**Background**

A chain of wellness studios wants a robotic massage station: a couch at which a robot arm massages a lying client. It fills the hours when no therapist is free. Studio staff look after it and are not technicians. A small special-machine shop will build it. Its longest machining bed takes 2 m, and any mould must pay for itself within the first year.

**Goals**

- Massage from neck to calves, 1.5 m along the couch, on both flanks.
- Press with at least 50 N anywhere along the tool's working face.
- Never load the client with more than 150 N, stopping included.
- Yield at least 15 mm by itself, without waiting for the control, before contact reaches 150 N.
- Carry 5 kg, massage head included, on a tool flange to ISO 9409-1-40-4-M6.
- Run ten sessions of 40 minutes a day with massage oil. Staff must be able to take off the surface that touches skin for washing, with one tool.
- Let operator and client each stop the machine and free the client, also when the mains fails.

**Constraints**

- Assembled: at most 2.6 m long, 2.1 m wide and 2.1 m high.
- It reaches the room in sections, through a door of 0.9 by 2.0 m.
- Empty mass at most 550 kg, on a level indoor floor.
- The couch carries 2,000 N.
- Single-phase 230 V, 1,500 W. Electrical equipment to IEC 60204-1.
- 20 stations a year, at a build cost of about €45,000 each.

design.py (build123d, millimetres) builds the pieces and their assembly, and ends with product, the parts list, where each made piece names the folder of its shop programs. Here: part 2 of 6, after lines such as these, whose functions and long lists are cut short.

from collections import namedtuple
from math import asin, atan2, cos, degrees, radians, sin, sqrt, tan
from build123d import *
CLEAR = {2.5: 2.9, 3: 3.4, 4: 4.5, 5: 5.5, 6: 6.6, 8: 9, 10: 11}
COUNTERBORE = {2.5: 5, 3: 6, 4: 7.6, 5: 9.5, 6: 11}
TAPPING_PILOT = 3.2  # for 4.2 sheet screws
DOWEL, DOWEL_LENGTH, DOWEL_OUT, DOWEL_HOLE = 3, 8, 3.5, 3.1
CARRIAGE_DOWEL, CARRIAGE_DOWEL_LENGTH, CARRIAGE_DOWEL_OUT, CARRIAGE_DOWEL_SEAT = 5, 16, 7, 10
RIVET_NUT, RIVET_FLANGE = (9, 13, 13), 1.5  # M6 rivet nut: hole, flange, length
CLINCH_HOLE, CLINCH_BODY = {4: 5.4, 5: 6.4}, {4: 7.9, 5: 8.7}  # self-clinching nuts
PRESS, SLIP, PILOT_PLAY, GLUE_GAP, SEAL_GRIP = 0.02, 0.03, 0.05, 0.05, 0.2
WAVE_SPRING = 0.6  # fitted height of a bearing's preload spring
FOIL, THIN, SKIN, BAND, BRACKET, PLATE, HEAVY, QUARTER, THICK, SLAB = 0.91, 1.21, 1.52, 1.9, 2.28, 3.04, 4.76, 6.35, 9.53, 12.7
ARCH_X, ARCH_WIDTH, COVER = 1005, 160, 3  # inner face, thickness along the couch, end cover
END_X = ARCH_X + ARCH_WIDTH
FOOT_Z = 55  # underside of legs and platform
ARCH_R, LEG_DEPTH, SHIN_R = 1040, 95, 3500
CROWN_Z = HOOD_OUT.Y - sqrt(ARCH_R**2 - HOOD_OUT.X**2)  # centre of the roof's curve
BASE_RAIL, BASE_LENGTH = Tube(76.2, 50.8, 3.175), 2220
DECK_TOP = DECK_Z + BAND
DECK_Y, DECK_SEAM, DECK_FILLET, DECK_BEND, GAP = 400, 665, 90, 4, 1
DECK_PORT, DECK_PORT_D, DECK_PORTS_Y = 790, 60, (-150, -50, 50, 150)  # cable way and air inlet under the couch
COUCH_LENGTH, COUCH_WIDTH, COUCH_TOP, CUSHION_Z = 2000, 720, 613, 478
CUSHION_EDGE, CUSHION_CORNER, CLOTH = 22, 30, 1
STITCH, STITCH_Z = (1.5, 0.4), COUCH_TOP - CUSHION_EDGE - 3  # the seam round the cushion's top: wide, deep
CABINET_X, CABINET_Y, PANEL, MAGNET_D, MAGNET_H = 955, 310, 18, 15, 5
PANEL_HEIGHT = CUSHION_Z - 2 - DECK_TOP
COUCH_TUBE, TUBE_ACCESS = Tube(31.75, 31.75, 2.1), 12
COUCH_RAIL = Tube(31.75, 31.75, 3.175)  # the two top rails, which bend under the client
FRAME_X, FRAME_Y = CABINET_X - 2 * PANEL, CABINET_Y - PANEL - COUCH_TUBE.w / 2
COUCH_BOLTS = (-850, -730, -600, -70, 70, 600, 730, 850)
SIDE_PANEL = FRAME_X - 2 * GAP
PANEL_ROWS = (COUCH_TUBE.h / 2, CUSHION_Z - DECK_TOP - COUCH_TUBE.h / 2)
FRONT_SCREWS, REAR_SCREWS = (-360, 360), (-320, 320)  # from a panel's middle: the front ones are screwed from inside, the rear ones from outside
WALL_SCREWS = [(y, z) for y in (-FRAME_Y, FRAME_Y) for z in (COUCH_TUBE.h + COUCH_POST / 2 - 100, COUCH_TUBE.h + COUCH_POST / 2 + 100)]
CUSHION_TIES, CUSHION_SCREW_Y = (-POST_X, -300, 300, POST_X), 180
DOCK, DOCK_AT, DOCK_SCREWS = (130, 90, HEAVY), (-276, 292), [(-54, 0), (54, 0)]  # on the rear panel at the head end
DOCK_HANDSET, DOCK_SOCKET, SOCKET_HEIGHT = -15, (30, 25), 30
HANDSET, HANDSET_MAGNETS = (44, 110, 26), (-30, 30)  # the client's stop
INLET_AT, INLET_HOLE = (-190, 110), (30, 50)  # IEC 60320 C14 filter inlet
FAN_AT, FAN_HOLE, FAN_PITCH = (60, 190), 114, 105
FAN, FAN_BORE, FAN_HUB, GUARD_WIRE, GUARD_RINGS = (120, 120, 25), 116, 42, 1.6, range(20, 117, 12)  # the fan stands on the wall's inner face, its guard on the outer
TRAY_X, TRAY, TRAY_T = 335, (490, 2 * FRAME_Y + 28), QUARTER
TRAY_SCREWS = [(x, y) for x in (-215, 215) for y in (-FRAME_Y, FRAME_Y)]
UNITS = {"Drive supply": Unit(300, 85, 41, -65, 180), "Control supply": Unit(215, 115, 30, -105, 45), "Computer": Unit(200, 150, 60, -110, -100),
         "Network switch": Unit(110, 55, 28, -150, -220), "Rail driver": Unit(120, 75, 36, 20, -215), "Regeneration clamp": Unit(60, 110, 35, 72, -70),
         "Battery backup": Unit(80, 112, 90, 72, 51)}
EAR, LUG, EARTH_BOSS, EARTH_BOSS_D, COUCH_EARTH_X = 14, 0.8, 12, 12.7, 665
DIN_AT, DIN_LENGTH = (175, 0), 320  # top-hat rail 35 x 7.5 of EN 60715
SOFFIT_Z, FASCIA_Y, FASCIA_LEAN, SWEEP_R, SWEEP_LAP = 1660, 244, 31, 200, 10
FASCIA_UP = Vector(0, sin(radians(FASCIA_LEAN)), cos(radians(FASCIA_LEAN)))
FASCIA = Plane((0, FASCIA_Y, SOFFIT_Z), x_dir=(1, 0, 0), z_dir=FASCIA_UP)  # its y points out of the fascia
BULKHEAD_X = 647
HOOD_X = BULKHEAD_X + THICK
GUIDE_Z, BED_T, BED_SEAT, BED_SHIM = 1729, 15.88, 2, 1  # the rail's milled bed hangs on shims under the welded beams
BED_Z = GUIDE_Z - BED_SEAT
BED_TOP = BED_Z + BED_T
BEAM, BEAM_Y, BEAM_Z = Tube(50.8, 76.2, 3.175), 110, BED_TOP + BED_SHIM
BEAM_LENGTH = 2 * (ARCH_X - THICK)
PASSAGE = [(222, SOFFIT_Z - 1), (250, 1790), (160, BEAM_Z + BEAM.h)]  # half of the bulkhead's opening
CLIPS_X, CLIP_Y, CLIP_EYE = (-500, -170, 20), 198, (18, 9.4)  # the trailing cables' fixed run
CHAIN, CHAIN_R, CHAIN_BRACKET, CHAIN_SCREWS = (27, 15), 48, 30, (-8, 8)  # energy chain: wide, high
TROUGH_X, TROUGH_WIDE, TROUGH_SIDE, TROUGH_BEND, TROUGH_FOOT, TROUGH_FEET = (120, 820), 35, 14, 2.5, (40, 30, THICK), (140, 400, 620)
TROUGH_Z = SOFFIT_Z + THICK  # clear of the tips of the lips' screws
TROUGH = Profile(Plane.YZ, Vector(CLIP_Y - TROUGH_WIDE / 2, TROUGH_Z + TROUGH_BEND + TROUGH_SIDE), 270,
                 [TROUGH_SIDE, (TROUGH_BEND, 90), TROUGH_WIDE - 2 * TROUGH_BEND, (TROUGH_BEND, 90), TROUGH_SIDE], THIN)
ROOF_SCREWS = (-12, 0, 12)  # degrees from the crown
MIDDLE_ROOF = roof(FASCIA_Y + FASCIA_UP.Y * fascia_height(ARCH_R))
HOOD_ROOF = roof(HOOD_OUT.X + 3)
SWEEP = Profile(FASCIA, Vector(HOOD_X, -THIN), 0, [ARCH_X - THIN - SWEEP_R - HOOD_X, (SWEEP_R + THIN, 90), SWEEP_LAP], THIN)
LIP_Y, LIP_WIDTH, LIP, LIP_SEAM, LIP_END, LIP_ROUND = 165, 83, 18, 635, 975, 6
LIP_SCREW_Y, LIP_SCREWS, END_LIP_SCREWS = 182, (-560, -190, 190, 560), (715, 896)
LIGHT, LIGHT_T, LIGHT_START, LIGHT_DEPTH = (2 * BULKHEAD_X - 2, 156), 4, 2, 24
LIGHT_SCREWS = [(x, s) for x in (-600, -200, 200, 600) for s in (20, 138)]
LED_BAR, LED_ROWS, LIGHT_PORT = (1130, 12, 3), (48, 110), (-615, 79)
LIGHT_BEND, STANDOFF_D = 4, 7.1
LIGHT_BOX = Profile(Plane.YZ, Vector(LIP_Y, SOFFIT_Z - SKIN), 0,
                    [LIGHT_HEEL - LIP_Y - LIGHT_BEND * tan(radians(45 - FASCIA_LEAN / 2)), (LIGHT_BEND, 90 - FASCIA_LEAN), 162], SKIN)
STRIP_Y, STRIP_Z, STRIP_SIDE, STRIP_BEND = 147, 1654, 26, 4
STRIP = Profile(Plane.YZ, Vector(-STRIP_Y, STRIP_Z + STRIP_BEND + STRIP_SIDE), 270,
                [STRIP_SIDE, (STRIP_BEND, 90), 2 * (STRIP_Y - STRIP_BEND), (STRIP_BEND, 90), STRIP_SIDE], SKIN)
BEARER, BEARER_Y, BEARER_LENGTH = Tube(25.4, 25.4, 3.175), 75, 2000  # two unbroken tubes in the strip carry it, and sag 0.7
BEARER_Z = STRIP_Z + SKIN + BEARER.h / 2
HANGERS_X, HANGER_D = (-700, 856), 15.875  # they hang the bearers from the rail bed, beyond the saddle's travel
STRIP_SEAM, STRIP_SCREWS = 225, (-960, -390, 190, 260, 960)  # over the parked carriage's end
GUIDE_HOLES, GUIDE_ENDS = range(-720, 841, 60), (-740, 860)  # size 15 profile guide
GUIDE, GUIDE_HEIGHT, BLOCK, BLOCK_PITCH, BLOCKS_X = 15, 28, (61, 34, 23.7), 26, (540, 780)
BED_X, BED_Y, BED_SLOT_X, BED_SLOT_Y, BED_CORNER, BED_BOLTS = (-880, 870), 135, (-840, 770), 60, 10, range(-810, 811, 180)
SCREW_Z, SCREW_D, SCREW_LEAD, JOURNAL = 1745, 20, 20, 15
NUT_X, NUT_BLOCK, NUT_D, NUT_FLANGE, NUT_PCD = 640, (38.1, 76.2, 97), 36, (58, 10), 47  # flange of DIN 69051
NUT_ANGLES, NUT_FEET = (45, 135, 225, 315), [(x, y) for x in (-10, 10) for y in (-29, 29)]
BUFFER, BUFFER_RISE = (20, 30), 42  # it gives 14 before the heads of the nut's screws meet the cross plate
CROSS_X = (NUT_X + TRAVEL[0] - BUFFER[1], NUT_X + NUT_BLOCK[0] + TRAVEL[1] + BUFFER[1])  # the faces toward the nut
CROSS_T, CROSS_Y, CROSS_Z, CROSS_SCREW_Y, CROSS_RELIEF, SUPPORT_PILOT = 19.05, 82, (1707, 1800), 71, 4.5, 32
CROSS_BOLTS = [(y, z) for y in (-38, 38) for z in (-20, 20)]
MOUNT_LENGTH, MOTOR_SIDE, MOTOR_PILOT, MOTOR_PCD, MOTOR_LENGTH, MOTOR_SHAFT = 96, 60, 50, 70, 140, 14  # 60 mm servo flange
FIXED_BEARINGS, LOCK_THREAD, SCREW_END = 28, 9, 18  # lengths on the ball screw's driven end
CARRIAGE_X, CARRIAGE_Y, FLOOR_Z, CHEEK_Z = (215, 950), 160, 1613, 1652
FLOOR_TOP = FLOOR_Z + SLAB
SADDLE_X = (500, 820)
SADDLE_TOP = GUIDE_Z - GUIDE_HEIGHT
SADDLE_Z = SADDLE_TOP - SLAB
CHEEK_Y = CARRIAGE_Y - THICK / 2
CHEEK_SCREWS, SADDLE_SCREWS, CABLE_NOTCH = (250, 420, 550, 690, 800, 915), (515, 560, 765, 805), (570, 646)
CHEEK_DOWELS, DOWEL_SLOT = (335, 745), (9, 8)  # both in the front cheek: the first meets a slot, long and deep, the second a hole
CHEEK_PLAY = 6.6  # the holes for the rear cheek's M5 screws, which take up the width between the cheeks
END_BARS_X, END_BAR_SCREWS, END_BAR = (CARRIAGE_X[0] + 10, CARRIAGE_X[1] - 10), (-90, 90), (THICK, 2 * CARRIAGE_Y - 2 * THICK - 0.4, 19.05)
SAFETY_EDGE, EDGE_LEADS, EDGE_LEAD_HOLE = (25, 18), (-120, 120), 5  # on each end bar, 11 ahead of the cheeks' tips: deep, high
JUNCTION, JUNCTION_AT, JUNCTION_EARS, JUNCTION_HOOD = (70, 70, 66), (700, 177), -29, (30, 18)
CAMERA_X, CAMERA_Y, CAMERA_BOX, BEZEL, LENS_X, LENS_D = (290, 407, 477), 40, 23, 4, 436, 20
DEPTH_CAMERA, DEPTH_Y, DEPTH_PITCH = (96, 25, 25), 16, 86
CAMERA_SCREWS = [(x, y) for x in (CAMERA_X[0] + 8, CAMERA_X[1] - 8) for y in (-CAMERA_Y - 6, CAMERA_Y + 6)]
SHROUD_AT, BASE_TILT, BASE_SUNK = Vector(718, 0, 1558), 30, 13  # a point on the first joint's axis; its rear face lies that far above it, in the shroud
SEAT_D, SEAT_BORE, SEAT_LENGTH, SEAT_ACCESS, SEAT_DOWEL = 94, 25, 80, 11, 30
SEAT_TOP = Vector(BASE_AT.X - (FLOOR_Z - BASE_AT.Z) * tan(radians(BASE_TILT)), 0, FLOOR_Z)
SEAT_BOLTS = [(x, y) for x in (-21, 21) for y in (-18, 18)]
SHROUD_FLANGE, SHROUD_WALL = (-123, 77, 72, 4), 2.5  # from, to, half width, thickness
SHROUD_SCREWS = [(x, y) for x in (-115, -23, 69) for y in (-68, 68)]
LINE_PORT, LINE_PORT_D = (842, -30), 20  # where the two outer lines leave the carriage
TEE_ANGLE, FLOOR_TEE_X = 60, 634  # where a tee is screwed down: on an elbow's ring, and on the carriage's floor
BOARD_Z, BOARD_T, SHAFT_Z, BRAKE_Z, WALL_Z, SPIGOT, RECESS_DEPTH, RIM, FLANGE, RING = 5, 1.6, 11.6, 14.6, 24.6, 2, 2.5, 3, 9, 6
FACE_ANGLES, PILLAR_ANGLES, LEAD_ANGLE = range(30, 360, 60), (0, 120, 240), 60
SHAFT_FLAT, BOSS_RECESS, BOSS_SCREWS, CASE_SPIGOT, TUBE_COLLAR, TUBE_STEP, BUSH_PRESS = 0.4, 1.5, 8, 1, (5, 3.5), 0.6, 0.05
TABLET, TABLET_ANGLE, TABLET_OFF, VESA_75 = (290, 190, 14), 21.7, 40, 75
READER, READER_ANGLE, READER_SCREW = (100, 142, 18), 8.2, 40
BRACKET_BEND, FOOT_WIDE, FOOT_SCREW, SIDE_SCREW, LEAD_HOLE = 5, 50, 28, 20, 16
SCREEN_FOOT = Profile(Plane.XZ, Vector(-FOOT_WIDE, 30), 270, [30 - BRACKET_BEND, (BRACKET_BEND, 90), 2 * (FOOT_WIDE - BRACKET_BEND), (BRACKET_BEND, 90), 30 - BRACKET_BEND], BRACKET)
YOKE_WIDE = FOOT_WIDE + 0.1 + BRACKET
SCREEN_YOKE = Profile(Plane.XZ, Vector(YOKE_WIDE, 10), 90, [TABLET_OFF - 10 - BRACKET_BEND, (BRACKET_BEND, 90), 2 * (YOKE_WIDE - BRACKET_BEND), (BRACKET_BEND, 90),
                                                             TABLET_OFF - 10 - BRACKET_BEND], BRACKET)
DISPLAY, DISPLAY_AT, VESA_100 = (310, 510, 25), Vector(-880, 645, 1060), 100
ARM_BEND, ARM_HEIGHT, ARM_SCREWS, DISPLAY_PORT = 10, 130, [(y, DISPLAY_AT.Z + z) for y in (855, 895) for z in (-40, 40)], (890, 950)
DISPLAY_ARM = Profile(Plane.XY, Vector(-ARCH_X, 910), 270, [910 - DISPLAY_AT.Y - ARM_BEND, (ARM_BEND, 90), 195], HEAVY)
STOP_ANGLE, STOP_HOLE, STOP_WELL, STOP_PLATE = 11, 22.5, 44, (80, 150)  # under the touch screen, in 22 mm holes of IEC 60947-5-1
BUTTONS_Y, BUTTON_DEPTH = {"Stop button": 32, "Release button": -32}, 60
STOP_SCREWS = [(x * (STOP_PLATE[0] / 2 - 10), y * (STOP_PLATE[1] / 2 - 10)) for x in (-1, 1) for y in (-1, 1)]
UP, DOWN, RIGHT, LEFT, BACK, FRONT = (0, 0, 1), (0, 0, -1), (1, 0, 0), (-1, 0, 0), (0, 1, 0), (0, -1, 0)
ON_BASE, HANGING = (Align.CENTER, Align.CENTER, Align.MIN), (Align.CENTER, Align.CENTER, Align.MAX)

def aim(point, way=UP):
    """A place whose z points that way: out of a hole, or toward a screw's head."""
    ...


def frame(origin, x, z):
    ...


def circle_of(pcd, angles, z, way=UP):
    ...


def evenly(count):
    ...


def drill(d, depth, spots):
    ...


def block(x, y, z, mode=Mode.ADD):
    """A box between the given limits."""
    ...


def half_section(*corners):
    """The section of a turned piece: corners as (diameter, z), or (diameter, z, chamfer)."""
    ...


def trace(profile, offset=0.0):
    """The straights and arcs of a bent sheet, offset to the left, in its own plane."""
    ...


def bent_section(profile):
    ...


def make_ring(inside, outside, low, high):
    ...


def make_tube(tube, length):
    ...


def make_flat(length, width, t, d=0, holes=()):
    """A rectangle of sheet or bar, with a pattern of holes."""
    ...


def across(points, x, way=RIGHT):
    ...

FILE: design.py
# ================================================================ canopy
def make_hood_roof():
    """Its two bays follow the sweeps of the fascia."""
    edge = trace(SWEEP, THIN)
    tip = edge[-1] @ 1
    with BuildPart() as bay:
        with BuildSketch(FASCIA):
            with BuildLine():
                add(edge)
                Polyline(tip, (tip.X, 600), (HOOD_X - 20, 600), (HOOD_X - 20, 0), (HOOD_X, 0))
            make_face()
        extrude(amount=500, both=True)
    whole = Face.extrude(Pos(HOOD_X + GAP, 0, 0) * (Plane.YZ * trace(HOOD_ROOF)[0]), (END_X - COVER - HOOD_X - GAP, 0, 0))
    shown = (whole - bay.part - bay.part.mirror(Plane.XZ)).face()
    with BuildPart() as sheet:
        add(Solid.thicken(shown, -SKIN if shown.normal_at().Z > 0 else SKIN))
    return sheet.part


def make_sweep():
    """The corner where the leaning fascia runs into the arch."""
    above = Pos(ARCH_X, 0, SOFFIT_Z) * Box(2000, 2000, 500, align=ON_BASE, mode=Mode.PRIVATE)
    shown = Shell([face for edge in trace(SWEEP, THIN) for face in (Face.extrude(FASCIA.offset(-20) * edge, FASCIA_UP * 380) & above).faces()])
    inward = -THIN if max(shown.faces(), key=lambda f: -f.center().X).normal_at().Y > 0 else THIN
    with BuildPart() as sweep:
        add(Solid.thicken(shown, inward))
        with Locations(Pos(ARCH_X, 0, CROWN_Z) * Rot(0, 90, 0)):
            Cylinder(ARCH_R - SKIN, 1000, mode=Mode.INTERSECT)
    return sweep.part


def make_mirrored_sweep():
    with BuildPart() as sweep:
        add(mirror(make_sweep(), Plane.XZ, mode=Mode.PRIVATE))
    return sweep.part


def make_hood_floor():
    long = SWEEP_R / FASCIA_UP.Z
    centre = Vector(ARCH_X - THIN - SWEEP_R, FASCIA_Y + long)
    with BuildPart() as floor:
        with BuildSketch():
            Polygon((HOOD_X, LIP_Y), (ARCH_X, LIP_Y), (ARCH_X, FASCIA_Y + 0.85 * long), (centre.X, FASCIA_Y + 0.85 * long), (centre.X, FASCIA_Y), (HOOD_X, FASCIA_Y), align=None)
            with Locations(centre):
                Ellipse(SWEEP_R, long, mode=Mode.SUBTRACT)
        extrude(amount=SKIN / 2, both=True)
        drill(TAPPING_PILOT, SKIN, [aim((x, LIP_SCREW_Y, SKIN / 2)) for x in END_LIP_SCREWS])
    return floor.part


def roof_spots(x, radius):
    return [Pos(x, 0, CROWN_Z) * Rot(a, 0, 0) * Pos(0, 0, radius) for a in ROOF_SCREWS]


def make_bulkhead():
    with BuildPart() as bulkhead:
        with BuildSketch(Plane.YZ):
            with Locations((0, CROWN_Z)):
                Circle(ARCH_R - SKIN)
            high = FASCIA.origin + FASCIA_UP * 300
            Polygon((-FASCIA_Y, SOFFIT_Z), (FASCIA_Y, SOFFIT_Z), (high.Y, high.Z), (-high.Y, high.Z), align=None, mode=Mode.INTERSECT)
            Polygon(*PASSAGE, *((-y, z) for y, z in PASSAGE[::-1]), align=None, mode=Mode.SUBTRACT)
        extrude(amount=THICK / 2, both=True)
        drill(4, 11, roof_spots(0, ARCH_R - SKIN + 1))
    return bulkhead.part


ROOF_SPOTS = [at for end in (-1, 1) for at in roof_spots(end * (BULKHEAD_X + THICK / 2), ARCH_R)]


def make_middle_roof():
    with BuildPart() as sheet:
        extrude(bent_section(MIDDLE_ROOF), HOOD_X, both=True)
        drill(CLEAR[4], 2 * SKIN, [at * Pos(0, 0, 0.5) for at in ROOF_SPOTS])
    return sheet.part


def on_fascia(x, s, depth=0):
    """A place s up the fascia and depth behind it, its z pointing out."""
    return frame(FASCIA.from_local_coords((x, -depth, s)), RIGHT, FASCIA.y_dir)


def make_light_box():
    with BuildPart() as box:
        extrude(bent_section(LIGHT_BOX), BULKHEAD_X, both=True)
        drill(STANDOFF_D, 2 * SKIN, [on_fascia(x, s, LIGHT_DEPTH - SKIN - 0.5) for x, s in LIGHT_SCREWS])
        drill(LEAD_HOLE, 2 * SKIN, [on_fascia(side * LIGHT_PORT[0], LIGHT_PORT[1], LIGHT_DEPTH - SKIN - 0.5) for side in (-1, 1)])
        drill(TAPPING_PILOT, SKIN, [aim((x, LIP_SCREW_Y, SOFFIT_Z)) for x in LIP_SCREWS])
    return box.part


def make_light_panel():
    middle = LIGHT_START + LIGHT[1] / 2
    return make_flat(*LIGHT, LIGHT_T, 7, [(x, middle - s) for x, s in LIGHT_SCREWS])


def make_lip(length, screws):
    """Its top is the side that shows."""
    spots = [aim((x, LIP_Y + LIP_WIDTH / 2 - LIP_SCREW_Y, LIP)) for x in screws]
    with BuildPart() as lip:
        Box(length, LIP_WIDTH, LIP, align=ON_BASE)
        fillet(lip.edges().filter_by(Axis.X).group_by(Axis.Z)[-1].sort_by(Axis.Y)[0], LIP_ROUND)
        drill(CLEAR[4], LIP, spots)
        drill(9, 4, spots)
    return lip.part


END_LIP_X = (LIP_SEAM + GAP + LIP_END) / 2
STRIP_SPOTS = {end: [aim((x, side * BEARER_Y, STRIP_Z), DOWN) for x in STRIP_SCREWS if (x - STRIP_SEAM) * end > 0 for side in (-1, 1)] for end in (-1, 1)}
HANGER_LENGTH = BED_Z - BEARER_Z - BEARER.h / 2


def make_soffit_strip(end):
    """Either part comes down by itself while the carriage stands at the other end, and lays open guides, blocks and motor."""
    start = STRIP_SEAM + end * GAP / 2
    with BuildPart() as strip:
        extrude(Pos(start, 0, 0) * bent_section(STRIP), ARCH_X - GAP - end * start, dir=(end, 0, 0))
        drill(CLEAR[4], SKIN, STRIP_SPOTS[end])
    return strip.part


def make_bearer():
    with BuildPart() as bearer:
        add(make_tube(BEARER, BEARER_LENGTH))
        drill(CLEAR[6], BEARER.wall, [aim((x, 0, BEARER.h / 2)) for x in HANGERS_X])
        drill(TUBE_ACCESS, BEARER.wall, [aim((x, 0, -BEARER.h / 2), DOWN) for x in HANGERS_X])
        drill(4, BEARER.wall, [aim((x, 0, -BEARER.h / 2), DOWN) for x in STRIP_SCREWS])
    return bearer.part


def hanger_spots(z, way=UP):
    return [aim((x, side * BEARER_Y, z), way) for x in HANGERS_X for side in (-1, 1)]


def make_beam():
    with BuildPart() as beam:
        add(make_tube(BEAM, BEAM_LENGTH))
        drill(CLEAR[6], BEAM.wall, [aim((x, 0, -BEAM.h / 2), DOWN) for x in BED_BOLTS])
        drill(TUBE_ACCESS, BEAM.wall, [aim((x, 0, BEAM.h / 2)) for x in BED_BOLTS])
    return beam.part


def make_cable_clip():
    """Its foot lies on z = 0, and its eye along x."""
    wide, high = CLIP_EYE
    with BuildPart() as clip:
        Box(30, wide + 8, 1, align=ON_BASE)
        Box(14, wide + 4, high + 3, align=ON_BASE)
        block((-7, 7), (-wide / 2, wide / 2), (1, 1 + high), Mode.SUBTRACT)
    return clip.part


def make_trough():
    with BuildPart() as trough:
        extrude(Pos(TROUGH_X[0], 0, 0) * bent_section(TROUGH), TROUGH_X[1] - TROUGH_X[0], dir=RIGHT)
        drill(CLEAR[3], THIN, [aim((TROUGH_FEET[0] + x, CLIP_Y, TROUGH_Z + THIN)) for x in CHAIN_SCREWS])
    return trough.part


def make_trough_foot():
    return make_flat(*TROUGH_FOOT, 3, [(x, 0) for x in CHAIN_SCREWS])


CHAIN_SPOTS = [aim((x, 0, 2)) for x in CHAIN_SCREWS]


def make_chain_bracket():
    """The end link of the energy chain, with its floor on z = 0."""
    wide, high = CHAIN
    with BuildPart() as bracket:
        Box(CHAIN_BRACKET, wide, high, align=ON_BASE)
        with Locations((0, 0, 2)):
            Box(CHAIN_BRACKET, wide - 7, high, align=ON_BASE, mode=Mode.SUBTRACT)
        drill(CLEAR[3], 2, CHAIN_SPOTS)
    return bracket.part


# ================================================================ rail axis
CROSS_AT = (CROSS_X[0] - CROSS_T, CROSS_X[1])


def cross_spots(x, z):
    return [aim((x + CROSS_T / 2, y, z)) for y in (-CROSS_SCREW_Y, CROSS_SCREW_Y)]


def bed_spots(z):
    return [aim((x, y, z)) for x in BED_BOLTS for y in (-BEAM_Y, BEAM_Y)]


def bed_outline(x, half, grown=0):
    with BuildSketch(Plane.XY.offset(BED_Z)) as outline:
        with Locations((sum(x) / 2, 0)):
            RectangleRounded(x[1] - x[0] + 2 * grown, 2 * (half + grown), BED_CORNER + grown)
    return outline.sketch


def make_rail_bed():
    """Both guides' seats with their shoulders, and the slot that centres the ball screw, are milled in one set-up."""
    with BuildPart() as bed:
        extrude(bed_outline(BED_X, BED_Y), BED_T)
        extrude(bed_outline(BED_SLOT_X, BED_SLOT_Y), BED_T, mode=Mode.SUBTRACT)
        for side in (-1, 1):
            block(BED_X, (side * (BEAM_Y - GUIDE / 2), side * BED_Y), (BED_Z, GUIDE_Z), Mode.SUBTRACT)
        drill(4, BED_T, [aim((x, y, BED_TOP)) for x in GUIDE_HOLES for y in (-BEAM_Y, BEAM_Y)])
        drill(6, BED_T, bed_spots(BED_TOP) + hanger_spots(BED_TOP))
        drill(8, BED_T, [spot for x in CROSS_AT for spot in cross_spots(x, BED_TOP)])
    return bed.part


def make_cross_plate():
    """It lies on the bed with its tongue in the slot; its origin is on the ball screw, and its bore takes a support's pilot."""
    tongue, seat, (low, high) = BED_SLOT_Y - PILOT_PLAY, BED_TOP - SCREW_Z, (z - SCREW_Z for z in CROSS_Z)
    with BuildPart() as plate:
        block((0, CROSS_T), (-CROSS_Y, CROSS_Y), (seat, high))
        block((0, CROSS_T), (-tongue, tongue), (low, seat))
        drill(2 * CROSS_RELIEF, CROSS_T, across([(side * tongue, seat - CROSS_RELIEF) for side in (-1, 1)], CROSS_T))
        drill(SUPPORT_PILOT, CROSS_T, across([(0, 0)], CROSS_T))
        drill(6, CROSS_T, across([*CROSS_BOLTS, (0, BUFFER_RISE)], CROSS_T))
        drill(CLEAR[8], high - seat, cross_spots(0, high))
    return plate.part


def make_guide():
    spots = [aim((x, 0, -GUIDE), DOWN) for x in GUIDE_HOLES]
    with BuildPart() as guide:
        block(GUIDE_ENDS, (-GUIDE / 2, GUIDE / 2), (-GUIDE, 0))
        for side in (-1, 1):
            block(GUIDE_ENDS, (side * 5.5, side * GUIDE / 2), (-9, -4), Mode.SUBTRACT)
        drill(CLEAR[4], GUIDE, spots)
        drill(COUNTERBORE[4], 5.5, spots)
    return guide.part


BLOCK_SPOTS = [aim((x * BLOCK_PITCH / 2, y * BLOCK_PITCH / 2, -GUIDE_HEIGHT), DOWN) for x in (-1, 1) for y in (-1, 1)]


def make_guide_block():
    half, play = BLOCK[0] / 2, 0.04
    with BuildPart() as slider:
        block((-half, half), (-BLOCK[1] / 2, BLOCK[1] / 2), (-GUIDE_HEIGHT, BLOCK[2] - GUIDE_HEIGHT))
        block((-half, half), (-GUIDE / 2 - play, GUIDE / 2 + play), (-GUIDE - play, -9 + play), Mode.SUBTRACT)
        block((-half, half), (-5.5 - play, 5.5 + play), (-10, 0), Mode.SUBTRACT)
        drill(4, 7, BLOCK_SPOTS)
    return slider.part


SCREW_LENGTH = CROSS_X[1] - CROSS_X[0]


def make_ball_screw():
    """Along z from the cross plate at the motor's end."""
    thread_end, far = -CROSS_T - FIXED_BEARINGS - LOCK_THREAD, SCREW_LENGTH + CROSS_T
    with BuildPart() as screw:
        revolve(half_section((0, thread_end - SCREW_END), (12, thread_end - SCREW_END, 0.5), (12, thread_end), (JOURNAL, thread_end, 0.5), (JOURNAL, -CROSS_T), (SCREW_D, -CROSS_T),
                             (SCREW_D, far), (JOURNAL, far), (JOURNAL, far + 14, 0.5), (0, far + 14)), Axis.Z)
    return screw.part


def make_lock_nut():
    """It draws the fixed bearings against the ball screw's shoulder."""
    z = FIXED_BEARINGS
    with BuildPart() as nut:
        revolve(half_section((JOURNAL, z), (21, z), (25, z + 1), (25, z + 8), (JOURNAL, z + 8)), Axis.Z)
        with Locations((0, 0, z)), PolarLocations(12.5, 4):
            Box(4, 4, 8, align=ON_BASE, mode=Mode.SUBTRACT)
    return nut.part


def make_ball_nut():
    with BuildPart() as nut:
        revolve(half_section((SCREW_D + 0.1, 1), (NUT_D - PILOT_PLAY, 1, 0.5), (NUT_D - PILOT_PLAY, NUT_BLOCK[0]), (NUT_FLANGE[0], NUT_BLOCK[0]),
                             (NUT_FLANGE[0], NUT_BLOCK[0] + NUT_FLANGE[1], 0.5), (SCREW_D + 0.1, NUT_BLOCK[0] + NUT_FLANGE[1])), Axis.Z)
        drill(CLEAR[6], NUT_FLANGE[1], circle_of(NUT_PCD, NUT_ANGLES, NUT_BLOCK[0] + NUT_FLANGE[1]))
    return nut.part


def make_nut_block():
    """Along z on the ball screw; y is up."""
    low = SADDLE_TOP - SCREW_Z
    with BuildPart() as holder:
        block((-NUT_BLOCK[1] / 2, NUT_BLOCK[1] / 2), (low, low + NUT_BLOCK[2]), (0, NUT_BLOCK[0]))
        drill(NUT_D, NUT_BLOCK[0], [aim((0, 0, NUT_BLOCK[0]))])
        with Locations((0, 0, NUT_BLOCK[0])):
            Cone(NUT_D / 2, NUT_D / 2 + 0.5, 0.5, align=HANGING, mode=Mode.SUBTRACT)
        drill(6, 13, circle_of(NUT_PCD, NUT_ANGLES, NUT_BLOCK[0]))
        drill(6, 16, [aim((y, low, NUT_BLOCK[0] / 2 + x), FRONT) for x, y in NUT_FEET])
    return holder.part


MOTOR_SPOTS = circle_of(MOTOR_PCD, (45, 135, 225, 315), MOUNT_LENGTH)

def make_screw_support(motor):
    """A flanged bearing housing; at the fixed end it goes on as the motor's bracket."""
    long = MOUNT_LENGTH if motor else 16
    with BuildPart() as support:
        block((-46, 46), (-28, 28), (0, 12))
        block((-31, 31), (-31, 31), (0, long))
        revolve(half_section((0, -4), (SUPPORT_PILOT - PILOT_PLAY, -4, 0.6), (SUPPORT_PILOT - PILOT_PLAY, 0), (0, 0)), Axis.Z)
        drill(24.2, long + 4, [aim((0, 0, long))])
        drill(CLEAR[6], 12, [aim((x, y, 12)) for x, y in CROSS_BOLTS])
        if motor:
            drill(MOTOR_PILOT, long - FIXED_BEARINGS, [aim((0, 0, long))])
            block((-18, 18), (-31, 31), (FIXED_BEARINGS + 2, long - 14), Mode.SUBTRACT)
            drill(5, 12, MOTOR_SPOTS)
    return support.part


def make_coupling():
    z = FIXED_BEARINGS + LOCK_THREAD + 3
    with BuildPart() as coupling:
        revolve(half_section((12, z), (34, z, 1), (34, z + 14), (30, z + 14), (30, z + 26), (34, z + 26), (34, z + 40, 1), (MOTOR_SHAFT, z + 40), (MOTOR_SHAFT, z + 20),
                             (12, z + 20)), Axis.Z)
    return coupling.part


def make_rail_motor():
    half, z = MOTOR_SIDE / 2, MOUNT_LENGTH
    with BuildPart() as motor:
        block((-half, half), (-half, half), (z, z + MOTOR_LENGTH))
        for x, y in ((1, 1), (1, -1), (-1, 1), (-1, -1)):
            block((19 * x, half * x), (19 * y, half * y), (z + 7, z + MOTOR_LENGTH), Mode.SUBTRACT)
        with Locations((0, 0, z)):
            Cylinder((MOTOR_PILOT - PILOT_PLAY) / 2, 3, align=HANGING)
        drill(CLEAR[5], 7, [at * Pos(0, 0, 7) for at in MOTOR_SPOTS])
        drill(MOTOR_SHAFT + 0.1, 63, [aim((0, 0, z - 3), DOWN)])
    return motor.part


def make_buffer(d, high, m, stud):
    with BuildPart() as buffer:
        revolve(half_section((0, -stud), (m, -stud, 0.5), (m, 0), (d, 0), (d, high, 1), (0, high)), Axis.Z)
    return buffer.part


# ================================================================ carriage
SADDLE_SPOTS = [aim((x, side * CHEEK_Y, SADDLE_TOP)) for x in SADDLE_SCREWS for side in (-1, 1)]
SADDLE_BLOCK_SPOTS = [Pos(x, y, GUIDE_Z - SLAB) * at for x in BLOCKS_X for y in (-BEAM_Y, BEAM_Y) for at in BLOCK_SPOTS]
SADDLE_NUT_SPOTS = [aim((NUT_X + NUT_BLOCK[0] / 2 + x, y, SADDLE_Z), DOWN) for x, y in NUT_FEET]
JUNCTION_SPOTS = [aim((JUNCTION_AT[0] + side * (JUNCTION[0] + EAR) / 2, JUNCTION_AT[1] + JUNCTION_EARS, SADDLE_TOP)) for side in (-1, 1)]


def make_saddle():
    with BuildPart() as saddle:
        block(SADDLE_X, (-CARRIAGE_Y, CARRIAGE_Y), (SADDLE_Z, SADDLE_TOP))
        block(CABLE_NOTCH, (CARRIAGE_Y - 22, CARRIAGE_Y), (SADDLE_Z, SADDLE_TOP), Mode.SUBTRACT)
        with BuildSketch(Plane.XY.offset(SADDLE_Z)):
            with Locations(*((x, 0) for x in (565, 755))):
                RectangleRounded(80, 140, 15)
        extrude(amount=SLAB, mode=Mode.SUBTRACT)
        drill(CLEAR[5], SLAB, SADDLE_SPOTS)
        drill(CLEAR[4], SLAB, SADDLE_BLOCK_SPOTS)
        drill(CLEAR[6], SLAB, SADDLE_NUT_SPOTS)
        drill(4, SLAB, JUNCTION_SPOTS)
    return saddle.part


def make_cheek():
    left, right = CARRIAGE_X
    with BuildPart() as cheek:
        with BuildSketch(Plane.XZ):
            Polygon((left, FLOOR_TOP), (right, FLOOR_TOP), (right + 9, CHEEK_Z), (SADDLE_X[1] + 36, CHEEK_Z), (SADDLE_X[1], SADDLE_Z), (CABLE_NOTCH[1], SADDLE_Z),
                    (CABLE_NOTCH[1], FLOOR_TOP + 14), (CABLE_NOTCH[0], FLOOR_TOP + 14), (CABLE_NOTCH[0], SADDLE_Z), (SADDLE_X[0], SADDLE_Z),
                    (SADDLE_X[0] - 36, CHEEK_Z), (left - 9, CHEEK_Z), align=None)
        extrude(amount=THICK / 2, both=True)
        drill(5, 13, [aim((x, 0, FLOOR_TOP), DOWN) for x in CHEEK_SCREWS] + [aim((x, 0, SADDLE_Z)) for x in SADDLE_SCREWS])
        drill(CARRIAGE_DOWEL - PRESS, CARRIAGE_DOWEL_SEAT, [aim((x, 0, FLOOR_TOP), DOWN) for x in CHEEK_DOWELS])
    return cheek.part


UNDER_Z = FLOOR_Z - PLATE
FRONT_CHEEK_SPOTS, REAR_CHEEK_SPOTS = ([aim((x, side * CHEEK_Y, UNDER_Z), DOWN) for x in CHEEK_SCREWS] for side in (-1, 1))
END_BAR_SPOTS = [aim((x, y, UNDER_Z), DOWN) for x in END_BARS_X for y in END_BAR_SCREWS]
CAMERA_SPOTS = [aim((x, y, UNDER_Z - BEZEL), DOWN) for x, y in CAMERA_SCREWS]
SHROUD_SPOTS = [aim((SHROUD_AT.X + x, y, UNDER_Z - SHROUD_FLANGE[3]), DOWN) for x, y in SHROUD_SCREWS]
SEAT_SPOTS = [aim((SEAT_TOP.X + x, y, FLOOR_TOP)) for x, y in SEAT_BOLTS]
FLOOR_TEE = frame((FLOOR_TEE_X, 0, FLOOR_TOP), LEFT, UP)
SAFETY_EDGES = [frame((x, 0, FLOOR_TOP + END_BAR[2] / 2), way, UP) * Pos(END_BAR[0] / 2, 0, 0) for x, way in zip(END_BARS_X, (LEFT, RIGHT))]
DEPTH_X = (CAMERA_X[0] + CAMERA_X[1]) / 2


def floor_outline(port):
    with BuildSketch() as outline:
        with Locations((sum(CARRIAGE_X) / 2, 0)):
            Rectangle(CARRIAGE_X[1] - CARRIAGE_X[0], 2 * CARRIAGE_Y)
        with Locations(((CAMERA_X[0] + CAMERA_X[2]) / 2, 0)):
            RectangleRounded(CAMERA_X[2] - CAMERA_X[0] - 12, 2 * CAMERA_Y - 12, 4, mode=Mode.SUBTRACT)
        with Locations(LINE_PORT):
            Circle(port / 2, mode=Mode.SUBTRACT)
    return outline.sketch


def dowel_slot():
    with BuildSketch(Plane.XY.offset(FLOOR_TOP)) as slot:
        with Locations((CHEEK_DOWELS[0], -CHEEK_Y)):
            SlotOverall(DOWEL_SLOT[0], CARRIAGE_DOWEL + SLIP)
    return slot.sketch


def make_carriage_floor():
    with BuildPart() as floor:
        extrude(Pos(0, 0, FLOOR_Z) * floor_outline(LINE_PORT_D + 10), SLAB)
        with BuildSketch(Plane.XY.offset(FLOOR_Z)):
            with Locations(*((400, y) for y in (-100, 100))):
                RectangleRounded(290, 64, 15)
            with Locations((895, 0)):
                RectangleRounded(50, 240, 15)
            with Locations((SEAT_TOP.X - 4, 0)):
                Circle(14)
        extrude(amount=SLAB, mode=Mode.SUBTRACT)
        drill(CLEAR[5], 2 * SLAB, FRONT_CHEEK_SPOTS + END_BAR_SPOTS)
        drill(CHEEK_PLAY, 2 * SLAB, REAR_CHEEK_SPOTS)
        drill(4, 2 * SLAB, CAMERA_SPOTS + SHROUD_SPOTS)
        drill(CLEAR[8], SLAB, SEAT_SPOTS)
        drill(CARRIAGE_DOWEL + PRESS, SLAB, [aim((x, y, FLOOR_TOP)) for x, y in ((CHEEK_DOWELS[1], -CHEEK_Y), (SEAT_TOP.X, -SEAT_DOWEL), (SEAT_TOP.X, SEAT_DOWEL))])
        extrude(dowel_slot(), -DOWEL_SLOT[1], mode=Mode.SUBTRACT)
        drill(3, SLAB, [FLOOR_TEE])
    return floor.part


def make_carriage_cover():
    with BuildPart() as cover:
        extrude(Pos(0, 0, UNDER_Z) * floor_outline(LINE_PORT_D), PLATE)
        with BuildSketch(Plane.XY.offset(UNDER_Z)):
            with Locations((SEAT_TOP.X + 1, 0)):
                RectangleRounded(118, 100, 30)
        extrude(amount=PLATE, mode=Mode.SUBTRACT)
        drill(CLEAR[5], SLAB, FRONT_CHEEK_SPOTS + END_BAR_SPOTS)
        drill(CHEEK_PLAY, SLAB, REAR_CHEEK_SPOTS)
        drill(CLEAR[4], SLAB, CAMERA_SPOTS + SHROUD_SPOTS)
    return cover.part


def make_end_bar():
    with BuildPart() as bar:
        Box(*END_BAR, align=ON_BASE)
        drill(5, 13, [aim((0, y, 0), DOWN) for y in END_BAR_SCREWS])
        drill(EDGE_LEAD_HOLE, END_BAR[0], across([(y, END_BAR[2] / 2) for y in EDGE_LEADS], END_BAR[0] / 2))
    return bar.part


def make_safety_edge():
    """A hollow rubber profile with a contact strip in its round nose, which points along x; its leads leave by two sleeves, which line the end bar's holes."""
    deep, high = SAFETY_EDGE
    with BuildPart() as edge:
        with BuildSketch(Plane.XZ):
            with Locations((deep - high / 2, 0)):
                Circle(high / 2)
                Rectangle(deep - high / 2, high, align=(Align.MAX, Align.CENTER))
                Circle(high / 2 - 3, mode=Mode.SUBTRACT)
        extrude(amount=END_BAR[1] / 2, both=True)
        with BuildSketch(Plane.YZ):
            with Locations(*((y, 0) for y in EDGE_LEADS)):
                Circle(EDGE_LEAD_HOLE / 2 - 0.1)
                Circle(1.5, mode=Mode.SUBTRACT)
        extrude(amount=-END_BAR[0] - 2)
    return edge.part


DEPTH_SPOTS = [aim((x * DEPTH_PITCH / 2, 0, 0), DOWN) for x in (-1, 1)]
THERMAL_SPOTS = [aim((0, y, 0), DOWN) for y in (-16, 16)]
THERMAL_Z = UNDER_Z - CAMERA_BOX + 3


def make_camera_housing():
    left, middle, right = CAMERA_X
    with BuildPart() as housing:
        with BuildSketch(Plane.XY.offset(UNDER_Z)):
            with Locations(((left + middle) / 2, 0)):
                RectangleRounded(middle - left, 2 * CAMERA_Y + 24, 6)
        extrude(amount=-BEZEL)
        with BuildSketch(Plane.XY.offset(UNDER_Z)):
            with Locations(((middle + right) / 2 - 1, 0)):
                RectangleRounded(right - middle + 2, 2 * CAMERA_Y, 4)
        extrude(amount=-CAMERA_BOX)
        block((middle + 1, right - 3), (3 - CAMERA_Y, CAMERA_Y - 3), (THERMAL_Z, UNDER_Z), Mode.SUBTRACT)
        for y in (-DEPTH_Y, DEPTH_Y):
            block((DEPTH_X - 37, DEPTH_X + 37), (y - 9, y + 9), (UNDER_Z - BEZEL, UNDER_Z), Mode.SUBTRACT)
            drill(CLEAR[3], BEZEL, [Pos(DEPTH_X, y, UNDER_Z - BEZEL) * at for at in DEPTH_SPOTS])
        drill(LENS_D + 0.6, 3, [aim((LENS_X, 0, THERMAL_Z))])
        drill(CLEAR[3], 3, [Pos(LENS_X, 0, THERMAL_Z - 3) * at for at in THERMAL_SPOTS])
        drill(CLEAR[4], BEZEL, CAMERA_SPOTS)
    return housing.part


def make_depth_camera():
    with BuildPart() as camera:
        Box(*DEPTH_CAMERA, align=ON_BASE)
        fillet(camera.edges().filter_by(Axis.Z), 6)
        drill(11, 1, [aim((x, 0, 0), DOWN) for x in (-26, 0, 26)])
        drill(3, 6, DEPTH_SPOTS)
    return camera.part


def make_thermal_camera():
    with BuildPart() as camera:
        Box(40, 42, 30, align=ON_BASE)
        Cylinder(LENS_D / 2, 11, align=HANGING)
        drill(LENS_D - 6, 1.5, [aim((0, 0, -11), DOWN)])
        drill(3, 7, THERMAL_SPOTS)
    return camera.part


JUNCTION_BRACKET = Pos((JUNCTION[0] - CHAIN_BRACKET) / 2, CLIP_Y - JUNCTION_AT[1], JUNCTION[2])
JUNCTION_LID_SPOTS = [JUNCTION_BRACKET * Pos(x, 0, 0) for x in CHAIN_SCREWS]


def make_junction_box():
    """The energy chain ends on its lid, in front of the hood that the cables enter."""
    (length, width, high), (hood, rise) = JUNCTION, JUNCTION_HOOD
    with BuildPart() as case:
        Box(length, width, high, align=ON_BASE)
        block((-length / 2, hood - length / 2), (-width / 2, width / 2), (high, high + rise))
        with Locations((0, JUNCTION_EARS, 0)):
            Box(length + 2 * EAR, 12, 2, align=ON_BASE)
        drill(CLEAR[4], 2, [aim((side * (length + EAR) / 2, JUNCTION_EARS, 2)) for side in (-1, 1)])
        drill(3, 8, JUNCTION_LID_SPOTS)
    return case.part


def make_unit(length, width, high):
    """A bought electrical unit in its case."""
    with BuildPart() as unit:
        Box(length, width, high, align=ON_BASE)
        Box(length + 2 * EAR, 16, 2, align=ON_BASE)
        drill(CLEAR[4], 2, [aim((side * (length + EAR) / 2, 0, 2)) for side in (-1, 1)])
        with Locations((0, 0, high)), GridLocations(length / 9, 1, 6, 1):
            Box(length / 24, 0.6 * width, 2, mode=Mode.SUBTRACT)
    return unit.part


# ================================================================ couch
def along_couch(offsets):
    return [side * FRAME_X / 2 + x for side in (-1, 1) for x in offsets]


def make_couch_rail(tube=COUCH_RAIL):
    """Front and rear are one piece: it has the holes for the front panels' screws, and those for the rear panels' rivet nuts."""
    half = tube.w / 2
    with BuildPart() as rail:
        add(make_tube(tube, 2 * FRAME_X))
        drill(CLEAR[4], tube.wall, [aim((x, -half, 0), FRONT) for x in along_couch(FRONT_SCREWS)])
        drill(TUBE_ACCESS, tube.wall, [aim((x, half, 0), BACK) for x in along_couch(FRONT_SCREWS)])
        drill(RIVET_NUT[0], tube.wall, [aim((x, half, 0), BACK) for x in along_couch(REAR_SCREWS)])
    return rail.part


def make_couch_sill():
    with BuildPart() as rail:
        add(make_couch_rail(COUCH_TUBE))
        drill(CLEAR[6], COUCH_TUBE.wall, [aim((x, 0, -COUCH_TUBE.h / 2), DOWN) for x in COUCH_BOLTS])
        drill(TUBE_ACCESS, COUCH_TUBE.wall, [aim((x, 0, COUCH_TUBE.h / 2)) for x in COUCH_BOLTS])
        drill(RIVET_NUT[0], COUCH_TUBE.wall, [aim((TRAY_X + x, 0, COUCH_TUBE.h / 2)) for x in {x for x, _ in TRAY_SCREWS}])
    return rail.part


def make_drilled_tube(length, holes):
    """A post or tie of the couch frame; the wood is screwed to its upper wall, through wider holes in the lower."""
    with BuildPart() as bar:
        add(make_tube(COUCH_TUBE, length))
        drill(CLEAR[5], COUCH_TUBE.wall, [aim((x, 0, COUCH_TUBE.h / 2)) for x in holes])
        drill(TUBE_ACCESS, COUCH_TUBE.wall, [aim((x, 0, -COUCH_TUBE.h / 2), DOWN) for x in holes])
    return bar.part


def panel_spots(offsets, z=0, way=UP):
    return [aim((x, y, z), way) for x in offsets for y in PANEL_ROWS]


def make_side_panel():
    """It stands on the deck, and shows no fastener."""
    with BuildPart() as panel:
        block((-SIDE_PANEL / 2, SIDE_PANEL / 2), (0, PANEL_HEIGHT), (-PANEL, 0))
        drill(TAPPING_PILOT, PANEL - 3, panel_spots(FRONT_SCREWS))
    return panel.part


def make_rear_panel():
    """The way to the electrics, which takes a hex key; its pockets sit on the flanges of the frame's rivet nuts."""
    with BuildPart() as panel:
        block((-SIDE_PANEL / 2, SIDE_PANEL / 2), (0, PANEL_HEIGHT), (-PANEL, 0))
        drill(RIVET_NUT[1] + 3, RIVET_FLANGE, panel_spots(REAR_SCREWS))
        drill(8, PANEL, panel_spots(REAR_SCREWS))
    return panel.part


ON_DOCK = frame((*DOCK_AT, -PANEL), LEFT, DOWN)  # z points out of the panel, y up


def make_handset_panel():
    with BuildPart() as panel:
        add(make_rear_panel())
        drill(TAPPING_PILOT, PANEL, [ON_DOCK * Pos(x, y, 0) for x, y in DOCK_SCREWS])
        drill(LEAD_HOLE, PANEL, [ON_DOCK * Pos(*DOCK_SOCKET, 0)])
    return panel.part


def make_handset_dock():
    """A steel plate for the handset's magnets and for the socket of its lead."""
    with BuildPart() as dock:
        add(make_flat(*DOCK, CLEAR[4], DOCK_SCREWS))
        fillet(dock.edges().filter_by(Axis.Z).filter_by(lambda e: abs(e.center().X) > DOCK[0] / 2 - 1), 10)
        drill(12, DOCK[2], [aim((*DOCK_SOCKET, DOCK[2]))])
    return dock.part


def fan_spots(z, way=UP):
    return [aim((x * FAN_PITCH / 2, y * FAN_PITCH / 2, z), way) for x in (-1, 1) for y in (-1, 1)]


INLET_SPOTS = [aim((INLET_AT[0], INLET_AT[1] + y, 2 * PANEL)) for y in (-36, 36)]


def make_end_wall(ports):
    """z runs outward from the couch frame."""
    with BuildPart() as wall:
        block((-CABINET_Y, CABINET_Y), (0, PANEL_HEIGHT), (0, 2 * PANEL))
        drill(3.2, 24, [aim((x, y, 0), DOWN) for x, y in WALL_SCREWS])
        if ports:
            with BuildSketch():
                with Locations(FAN_AT):
                    Circle(FAN_HOLE / 2)
                with Locations(INLET_AT):
                    RectangleRounded(*INLET_HOLE, 7)
            extrude(amount=2 * PANEL, mode=Mode.SUBTRACT)
            drill(3.2, 16, [Pos(*FAN_AT, 2 * PANEL) * at for at in fan_spots(0)] + INLET_SPOTS)
            drill(3.2, 15, [Pos(*FAN_AT, 0) * at for at in fan_spots(0, DOWN)])
    return wall.part


CUSHION_SPOTS = [aim((x, side * CUSHION_SCREW_Y, CUSHION_Z), DOWN) for x in CUSHION_TIES for side in (-1, 1)]


def make_cushion_board():
    with BuildPart() as board:
        with BuildSketch(Plane.XY.offset(CUSHION_Z)):
            RectangleRounded(COUCH_LENGTH - 2 * CLOTH, COUCH_WIDTH - 2 * CLOTH, CUSHION_CORNER - CLOTH)
        extrude(amount=PANEL)
        drill(3.2, PANEL, CUSHION_SPOTS)
    return board.part


def make_pad(inset, low):
    with BuildPart() as pad:
        with BuildSketch(Plane.XY.offset(low)):
            RectangleRounded(COUCH_LENGTH - 2 * inset, COUCH_WIDTH - 2 * inset, CUSHION_CORNER - inset)
        extrude(amount=COUCH_TOP - inset - low)
        fillet(pad.edges().group_by(Axis.Z)[-1], CUSHION_EDGE - inset)
    return pad.part


def make_cushion_cover():
    with BuildPart() as cover:
        add(make_pad(0, CUSHION_Z))
        add(make_pad(CLOTH, CUSHION_Z - 1), mode=Mode.SUBTRACT)
        with BuildSketch(Plane.XY.offset(STITCH_Z)):
            Rectangle(COUCH_LENGTH + 2, COUCH_WIDTH + 2)
            RectangleRounded(COUCH_LENGTH - 2 * STITCH[1], COUCH_WIDTH - 2 * STITCH[1], CUSHION_CORNER - STITCH[1], mode=Mode.SUBTRACT)
        extrude(amount=STITCH[0], mode=Mode.SUBTRACT)
    return cover.part


UNIT_SPOTS = [aim((u.x + side * (u.l + EAR) / 2, u.y, TRAY_T)) for u in UNITS.values() for side in (-1, 1)]
DIN_SPOTS = [aim((DIN_AT[0], DIN_AT[1] + side * (DIN_LENGTH / 2 - 10), TRAY_T)) for side in (-1, 1)]
EARTH_SPOT = aim((DIN_AT[0], DIN_AT[1] - DIN_LENGTH / 2 - 40, TRAY_T))
EARTH_LUGS = [Pos(EARTH_SPOT.position) * Pos(0, 0, LUG * (1 + k)) * Rot(0, 0, a) for k, a in enumerate(evenly(5))]
COUCH_EARTH = frame((COUCH_EARTH_X, -FRAME_Y, DECK_TOP + COUCH_TUBE.h), BACK, UP)
BASE_EARTH = frame((DECK_PORT - 14, BASE_RAIL.w / 2 - FRAME_Y, FOOT_Z + BASE_RAIL.h / 2), RIGHT, BACK)


def make_tray():
    with BuildPart() as tray:
        add(make_flat(*TRAY, TRAY_T, 8, TRAY_SCREWS))
        drill(4, TRAY_T, [*UNIT_SPOTS, *DIN_SPOTS, EARTH_SPOT])
    return tray.part


def make_earth_lug():
    with BuildPart() as lug:
        add(make_ring(4.3, 9, 0, LUG))
        block((3.5, 18), (-3, 3), (0, LUG))
        block((9, 18), (-3, 3), (0, 4))
    return lug.part


def make_din_rail():
    ends = (-DIN_LENGTH / 2, DIN_LENGTH / 2)
    with BuildPart() as rail:
        block((-13.5, 13.5), ends, (0, 7.5))
        block((-17.5, 17.5), ends, (6.5, 7.5))
        block((-12.5, 12.5), ends, (1, 7.5), Mode.SUBTRACT)
        drill(CLEAR[4], 1, [aim((0, side * (DIN_LENGTH / 2 - 10), 1)) for side in (-1, 1)])
    return rail.part


def make_din_unit(width, high):
    """Switchgear that clips on the top-hat rail."""
    sides = (-width / 2, width / 2)
    with BuildPart() as unit:
        block((-42, 42), sides, (3, 0.7 * high))
        block((-22.5, 22.5), sides, (3, high))
        block((-17.5, 17.5), sides, (6.5, 7.5), Mode.SUBTRACT)
        block((-15, 15), sides, (3, 6.5), Mode.SUBTRACT)
    return unit.part


def make_end_stop(width, high):
    with BuildPart() as stop:
        block((-22.5, 22.5), (-width / 2, width / 2), (3, high))
        block((-17.5, 17.5), (-width / 2, width / 2), (6.5, 7.5), Mode.SUBTRACT)
        block((-15, 15), (-width / 2, width / 2), (3, 6.5), Mode.SUBTRACT)
        drill(4, high, [aim((0, 0, high))])
    return stop.part


def make_fan():
    """Its square frame hangs under z = 0; four struts carry the motor."""
    # The blades are left out
    with BuildPart() as fan:
        Box(*FAN, align=HANGING)
        fillet(fan.edges().filter_by(Axis.Z), 5)
        drill(FAN_BORE, FAN[2], [Location()])
        drill(CLEAR[4], FAN[2], fan_spots(0))
        with Locations(*(Rot(0, 0, a) for a in (0, 90))):
            Box(FAN[0], 5, 3, align=HANGING)
        Cylinder(FAN_HUB / 2, FAN[2] - 2, align=HANGING)
    return fan.part


def make_fan_guard():
    # Its wires are drawn square and in one plane
    with BuildPart() as guard:
        with BuildSketch():
            for d in GUARD_RINGS[::-1]:
                Circle((d + GUARD_WIRE) / 2)
                Circle((d - GUARD_WIRE) / 2, mode=Mode.SUBTRACT)
            for angle in (45, 135):
                Rectangle(FAN_PITCH * sqrt(2), 2 * GUARD_WIRE, rotation=angle)
            with GridLocations(FAN_PITCH, FAN_PITCH, 2, 2):
                Circle(CLEAR[4] / 2 + GUARD_WIRE)
        extrude(amount=GUARD_WIRE)
        drill(CLEAR[4], GUARD_WIRE, fan_spots(GUARD_WIRE))
    return guard.part


def make_mains_inlet():
    with BuildPart() as inlet:
        Box(40, 88, 4, align=ON_BASE)
        with BuildSketch():
            RectangleRounded(INLET_HOLE[0] - 1, INLET_HOLE[1] - 1, 7)
        extrude(amount=-60)
        block((-8.5, 8.5), (-12.5, 12.5), (-13, 4), Mode.SUBTRACT)
        drill(CLEAR[4], 4, [aim((0, at.position.Y - INLET_AT[1], 4)) for at in INLET_SPOTS])
    return inlet.part


def make_stop_button():
    with BuildPart() as button:
        revolve(half_section((0, -BUTTON_DEPTH), (22, -BUTTON_DEPTH, 1), (22, 0), (30, 0), (30, 8), (18, 8), (18, 16), (40, 16), (40, 28, 5), (0, 28)), Axis.Z)
    return button.part


def make_release_button():
    with BuildPart() as button:
        revolve(half_section((0, -BUTTON_DEPTH), (22, -BUTTON_DEPTH, 1), (22, 0), (30, 0), (30, 10, 1), (24, 10), (24, 9), (0, 9)), Axis.Z)
    return button.part


def make_stop_plate():
    """A panel thin enough for the buttons' nuts."""
    with BuildPart() as plate:
        add(make_flat(*STOP_PLATE, BAND, CLEAR[4], STOP_SCREWS))
        fillet(plate.edges().filter_by(Axis.Z).filter_by(lambda e: abs(e.center().X) > STOP_PLATE[0] / 2 - 1), 6)
        drill(STOP_HOLE, BAND, [aim((0, y, BAND)) for y in BUTTONS_Y.values()])
    return plate.part


# ================================================================ screens
def vesa(pitch):
    return [aim((x * pitch / 2, y * pitch / 2, 0), DOWN) for x in (-1, 1) for y in (-1, 1)]


def make_screen(size, pitch):
    """Its back lies on z = 0."""
    with BuildPart() as screen:
        Box(*size, align=ON_BASE)
        fillet(screen.edges().filter_by(Axis.Z), 8)
        with Locations((0, 0, size[2])):
            Box(size[0] - 20, size[1] - 24, 1.2, mode=Mode.SUBTRACT)
        drill(4, 8, vesa(pitch))
    return screen.part


def side_spots(x):
    return [aim((side * x, y, SIDE_SCREW), (side, 0, 0)) for side in (-1, 1) for y in (-18, 18)]


def make_screen_foot():
    with BuildPart() as foot:
        extrude(bent_section(SCREEN_FOOT), 30, both=True)
        drill(CLINCH_HOLE[4], BRACKET, side_spots(FOOT_WIDE))
        drill(CLEAR[4], BRACKET, [aim((x, 0, BRACKET)) for x in (-FOOT_SCREW, FOOT_SCREW)])
        drill(LEAD_HOLE, BRACKET, [aim((0, 0, BRACKET))])
    return foot.part


def make_screen_yoke():
    with BuildPart() as yoke:
        extrude(bent_section(SCREEN_YOKE), VESA_75 / 2 + 10, both=True)
        drill(CLEAR[4], BRACKET, side_spots(YOKE_WIDE) + [Pos(0, 0, TABLET_OFF - BRACKET) * at for at in vesa(VESA_75)])
        drill(LEAD_HOLE, BRACKET, [aim((0, 0, TABLET_OFF))])
    return yoke.part


def make_card_reader():
    spots = [aim((x, 0, READER[2])) for x in (-READER_SCREW, READER_SCREW)]
    with BuildPart() as reader:
        Box(*READER, align=ON_BASE)
        fillet(reader.edges().filter_by(Axis.Z), 7)
        with Locations((0, -4, READER[2])):
            Box(62, 104, 1.6, mode=Mode.SUBTRACT)
        drill(CLEAR[4], READER[2], spots)
        drill(9, READER[2] - 4, spots)
    return reader.part


DISPLAY_FRAME = frame(DISPLAY_AT, RIGHT, FRONT)
DISPLAY_SPOTS = [DISPLAY_FRAME * Pos(0, 0, -HEAVY) * at for at in vesa(VESA_100)]


def make_display_arm():
    with BuildPart() as arm:
        extrude(Pos(0, 0, DISPLAY_AT.Z) * bent_section(DISPLAY_ARM), ARM_HEIGHT / 2, both=True)
        drill(CLEAR[5], HEAVY, across(ARM_SCREWS, HEAVY - ARCH_X))
        drill(5, HEAVY, DISPLAY_SPOTS)
    return arm.part


def make_handset():
    with BuildPart() as handset:
        Box(*HANDSET, align=ON_BASE)
        fillet(handset.edges().filter_by(Axis.Z), 14)
        with Locations((0, 25, HANDSET[2])):
            Cylinder(14, 8, align=ON_BASE)
        with Locations((0, -15, HANDSET[2])):  # the release
            Cylinder(8, 3, align=ON_BASE)
        drill(MAGNET_D + 0.2, MAGNET_H, [aim((0, y, 0), DOWN) for y in HANDSET_MAGNETS])
    return handset.part


# ================================================================ arm joints: z runs from the rear face to the output face
def drill_face(size, z, way, depth=9):
    """Six tapped holes and a dowel hole: the face that an elbow is screwed to."""
    drill(size.screw, depth, circle_of(size.pcd, FACE_ANGLES, z, way))
    drill(DOWEL_HOLE, DOWEL_OUT + 1, circle_of(size.pcd, [0], z, way))


def gear_spots(size, z):
    return circle_of(size.gear.pcd, evenly(size.gear.screws), z)


def boss_spots(size, z):
    return circle_of(size.gear.boss_pcd, evenly(BOSS_SCREWS), z, DOWN)


def make_housing(size):
    """The rear bearing floats in its wall, on a wave spring; its skirt centres the circular spline."""
    core, bearing, gear = size.core, size.core.bearing, size.gear
    seat_z, shoulder, top = size.wall_end - bearing.width - WAVE_SPRING, size.gear_z - RIM, size.shim_z - 0.2
    with BuildPart() as housing:
        revolve(half_section((size.bore, 0, 0.5), (size.d, 0, 0.3), (size.d, top, 0.2), (gear.d + SLIP, top, 0.3), (gear.d + SLIP, shoulder), (size.motor, shoulder, 0.5),
                             (size.motor, size.stator_z), (size.motor - 2, size.stator_z), (size.motor - 2, size.wall_end), (bearing.floating, size.wall_end, 0.3),
                             (bearing.floating, seat_z), (core.seal[0], seat_z), (core.seal[0], WALL_Z), (size.bore, WALL_Z)), Axis.Z)
        drill_face(size, 0, DOWN)
        drill(gear.screw, 3 * gear.screw + 1, gear_spots(size, shoulder))
        drill(2.5, size.wall_end - WALL_Z, circle_of(core.board_pcd, PILLAR_ANGLES, WALL_Z, DOWN))
        drill(3.5, size.wall_end - WALL_Z, circle_of(core.board_pcd, [LEAD_ANGLE], WALL_Z, DOWN))
    return housing.part


def make_stator(size):
    """A laminated ring with its winding heads."""
    bore, outside, low, high = size.rotor + 0.8, size.motor - GLUE_GAP, size.stator_z, size.stator_z + size.core.stator
    heads = max(bore + 2, size.core.bearing.outside + 3.4)
    with BuildPart() as stator:
        revolve(half_section((bore, low, 0.5), (outside, low), (outside, high - 3), (outside - 4, high - 3), (outside - 4, high, 1), (heads, high, 1),
                             (heads, high - 3), (bore, high - 3)), Axis.Z)
    return stator.part


def make_rotor(size):
    return make_ring(size.core.shaft_body + GLUE_GAP, size.rotor, size.stator_z, size.stator_z + size.core.stator - 3)


def shaft_seats(size):
    """The ground seats as (diameter, from, to): brake hub, rear bearing, front bearing and seal, wave generator."""
    bearing = size.core.bearing
    step = size.wall_end - bearing.width + 0.3
    return [(bearing.bore - 1, SHAFT_Z, step), (bearing.journal, step, size.wall_end), (bearing.journal, size.shield_z, size.teeth_z), (bearing.bore - 2, size.teeth_z, size.teeth_end)]


def shaft_flats(size):
    """The two outer seats each have a flat, at that distance from the axis."""
    return [(d / 2 - SHAFT_FLAT, low, high) for d, low, high in shaft_seats(size)[::3]]


def keyed_bore(d, low, high):
    """Leaves a flat in a hub's bore, which slides onto a seat of that diameter."""
    with BuildSketch(Plane.XY.offset(low)) as key:
        Circle(d / 2 + 0.5)
        split(bisect_by=Plane.YZ.offset(d / 2 - SHAFT_FLAT + SLIP))
    extrude(key.sketch, high - low)

def rotor_shaft_section(size, stock=0):
    bore, body, (bush, long), seats = size.core.tube + 1, size.core.shaft_body, size.core.bush, [(d + stock, low, high) for d, low, high in shaft_seats(size)]
    return half_section((bush, SHAFT_Z, 0.3), *(corner for d, low, high in seats[:2] for corner in ((d, low, 0.3), (d, high))), (body, size.wall_end, 0.3), (body, size.shield_z, 0.3),
                        *(corner for d, low, high in seats[2:] for corner in ((d, low), (d, high, 0.3))), (bore, size.teeth_end), (bore, SHAFT_Z + long), (bush, SHAFT_Z + long))


def make_rotor_shaft(size):
    with BuildPart() as shaft:
        revolve(rotor_shaft_section(size), Axis.Z)
        for x, low, high in shaft_flats(size):
            block((x, x + 1), (-x, x), (low, high), Mode.SUBTRACT)
    return shaft.part


def make_tube_bush(core):
    """In the rotor shaft's rear end, it centres the cable tube next to the encoder ring."""
    outside, long = core.bush
    return make_ring(core.tube + 0.04, outside + BUSH_PRESS, SHAFT_Z, SHAFT_Z + long)


def make_shield(size):
    """It closes the motor room and holds the seal; it slides over the front bearing, which is bonded in, so that no press goes through the balls."""
    bearing, seal, pilot, rim = size.core.bearing, size.core.seal[0], size.motor - PILOT_PLAY, size.gear.d - 0.2
    boss, web = bearing.outside + 2.4, size.shield_z + 3
    with BuildPart() as shield:
        revolve(half_section((bearing.bonded, size.shield_z, 0.3), (boss, size.shield_z, 0.2), (boss, web), (pilot, web, 0.5), (pilot, size.gear_z - RIM), (rim, size.gear_z - RIM, 0.3),
                             (rim, size.gear_z, 0.2), (seal, size.gear_z, 0.3), (seal, size.shield_z + bearing.width), (bearing.bonded, size.shield_z + bearing.width)), Axis.Z)
        drill(CLEAR[size.gear.screw], RIM, gear_spots(size, size.gear_z))
    return shield.part


# The gears are drawn without teeth and the bearings without rollers
def make_circular_spline(size):
    gear = size.gear
    top = size.shim_z + gear.pilot_high
    with BuildPart() as spline:
        revolve(half_section((gear.cup + 0.1, size.gear_z), (gear.d, size.gear_z, 0.3), (gear.d, size.shim_z, 0.3), (gear.pilot, size.shim_z), (gear.pilot, top, 0.2),
                             (gear.cup + 0.1, top, 0.3)), Axis.Z)
        drill(CLEAR[gear.screw], gear.width, gear_spots(size, size.shim_z))
    return spline.part


def make_gear_shim(size):
    """It sets the cup's depth in the circular spline; its edge shows as a thin ring."""
    with BuildPart() as shim:
        add(make_ring(size.gear.pilot + 0.2, size.d, 0, FOIL))
        drill(CLEAR[size.gear.screw], FOIL, gear_spots(size, FOIL))
    return shim.part
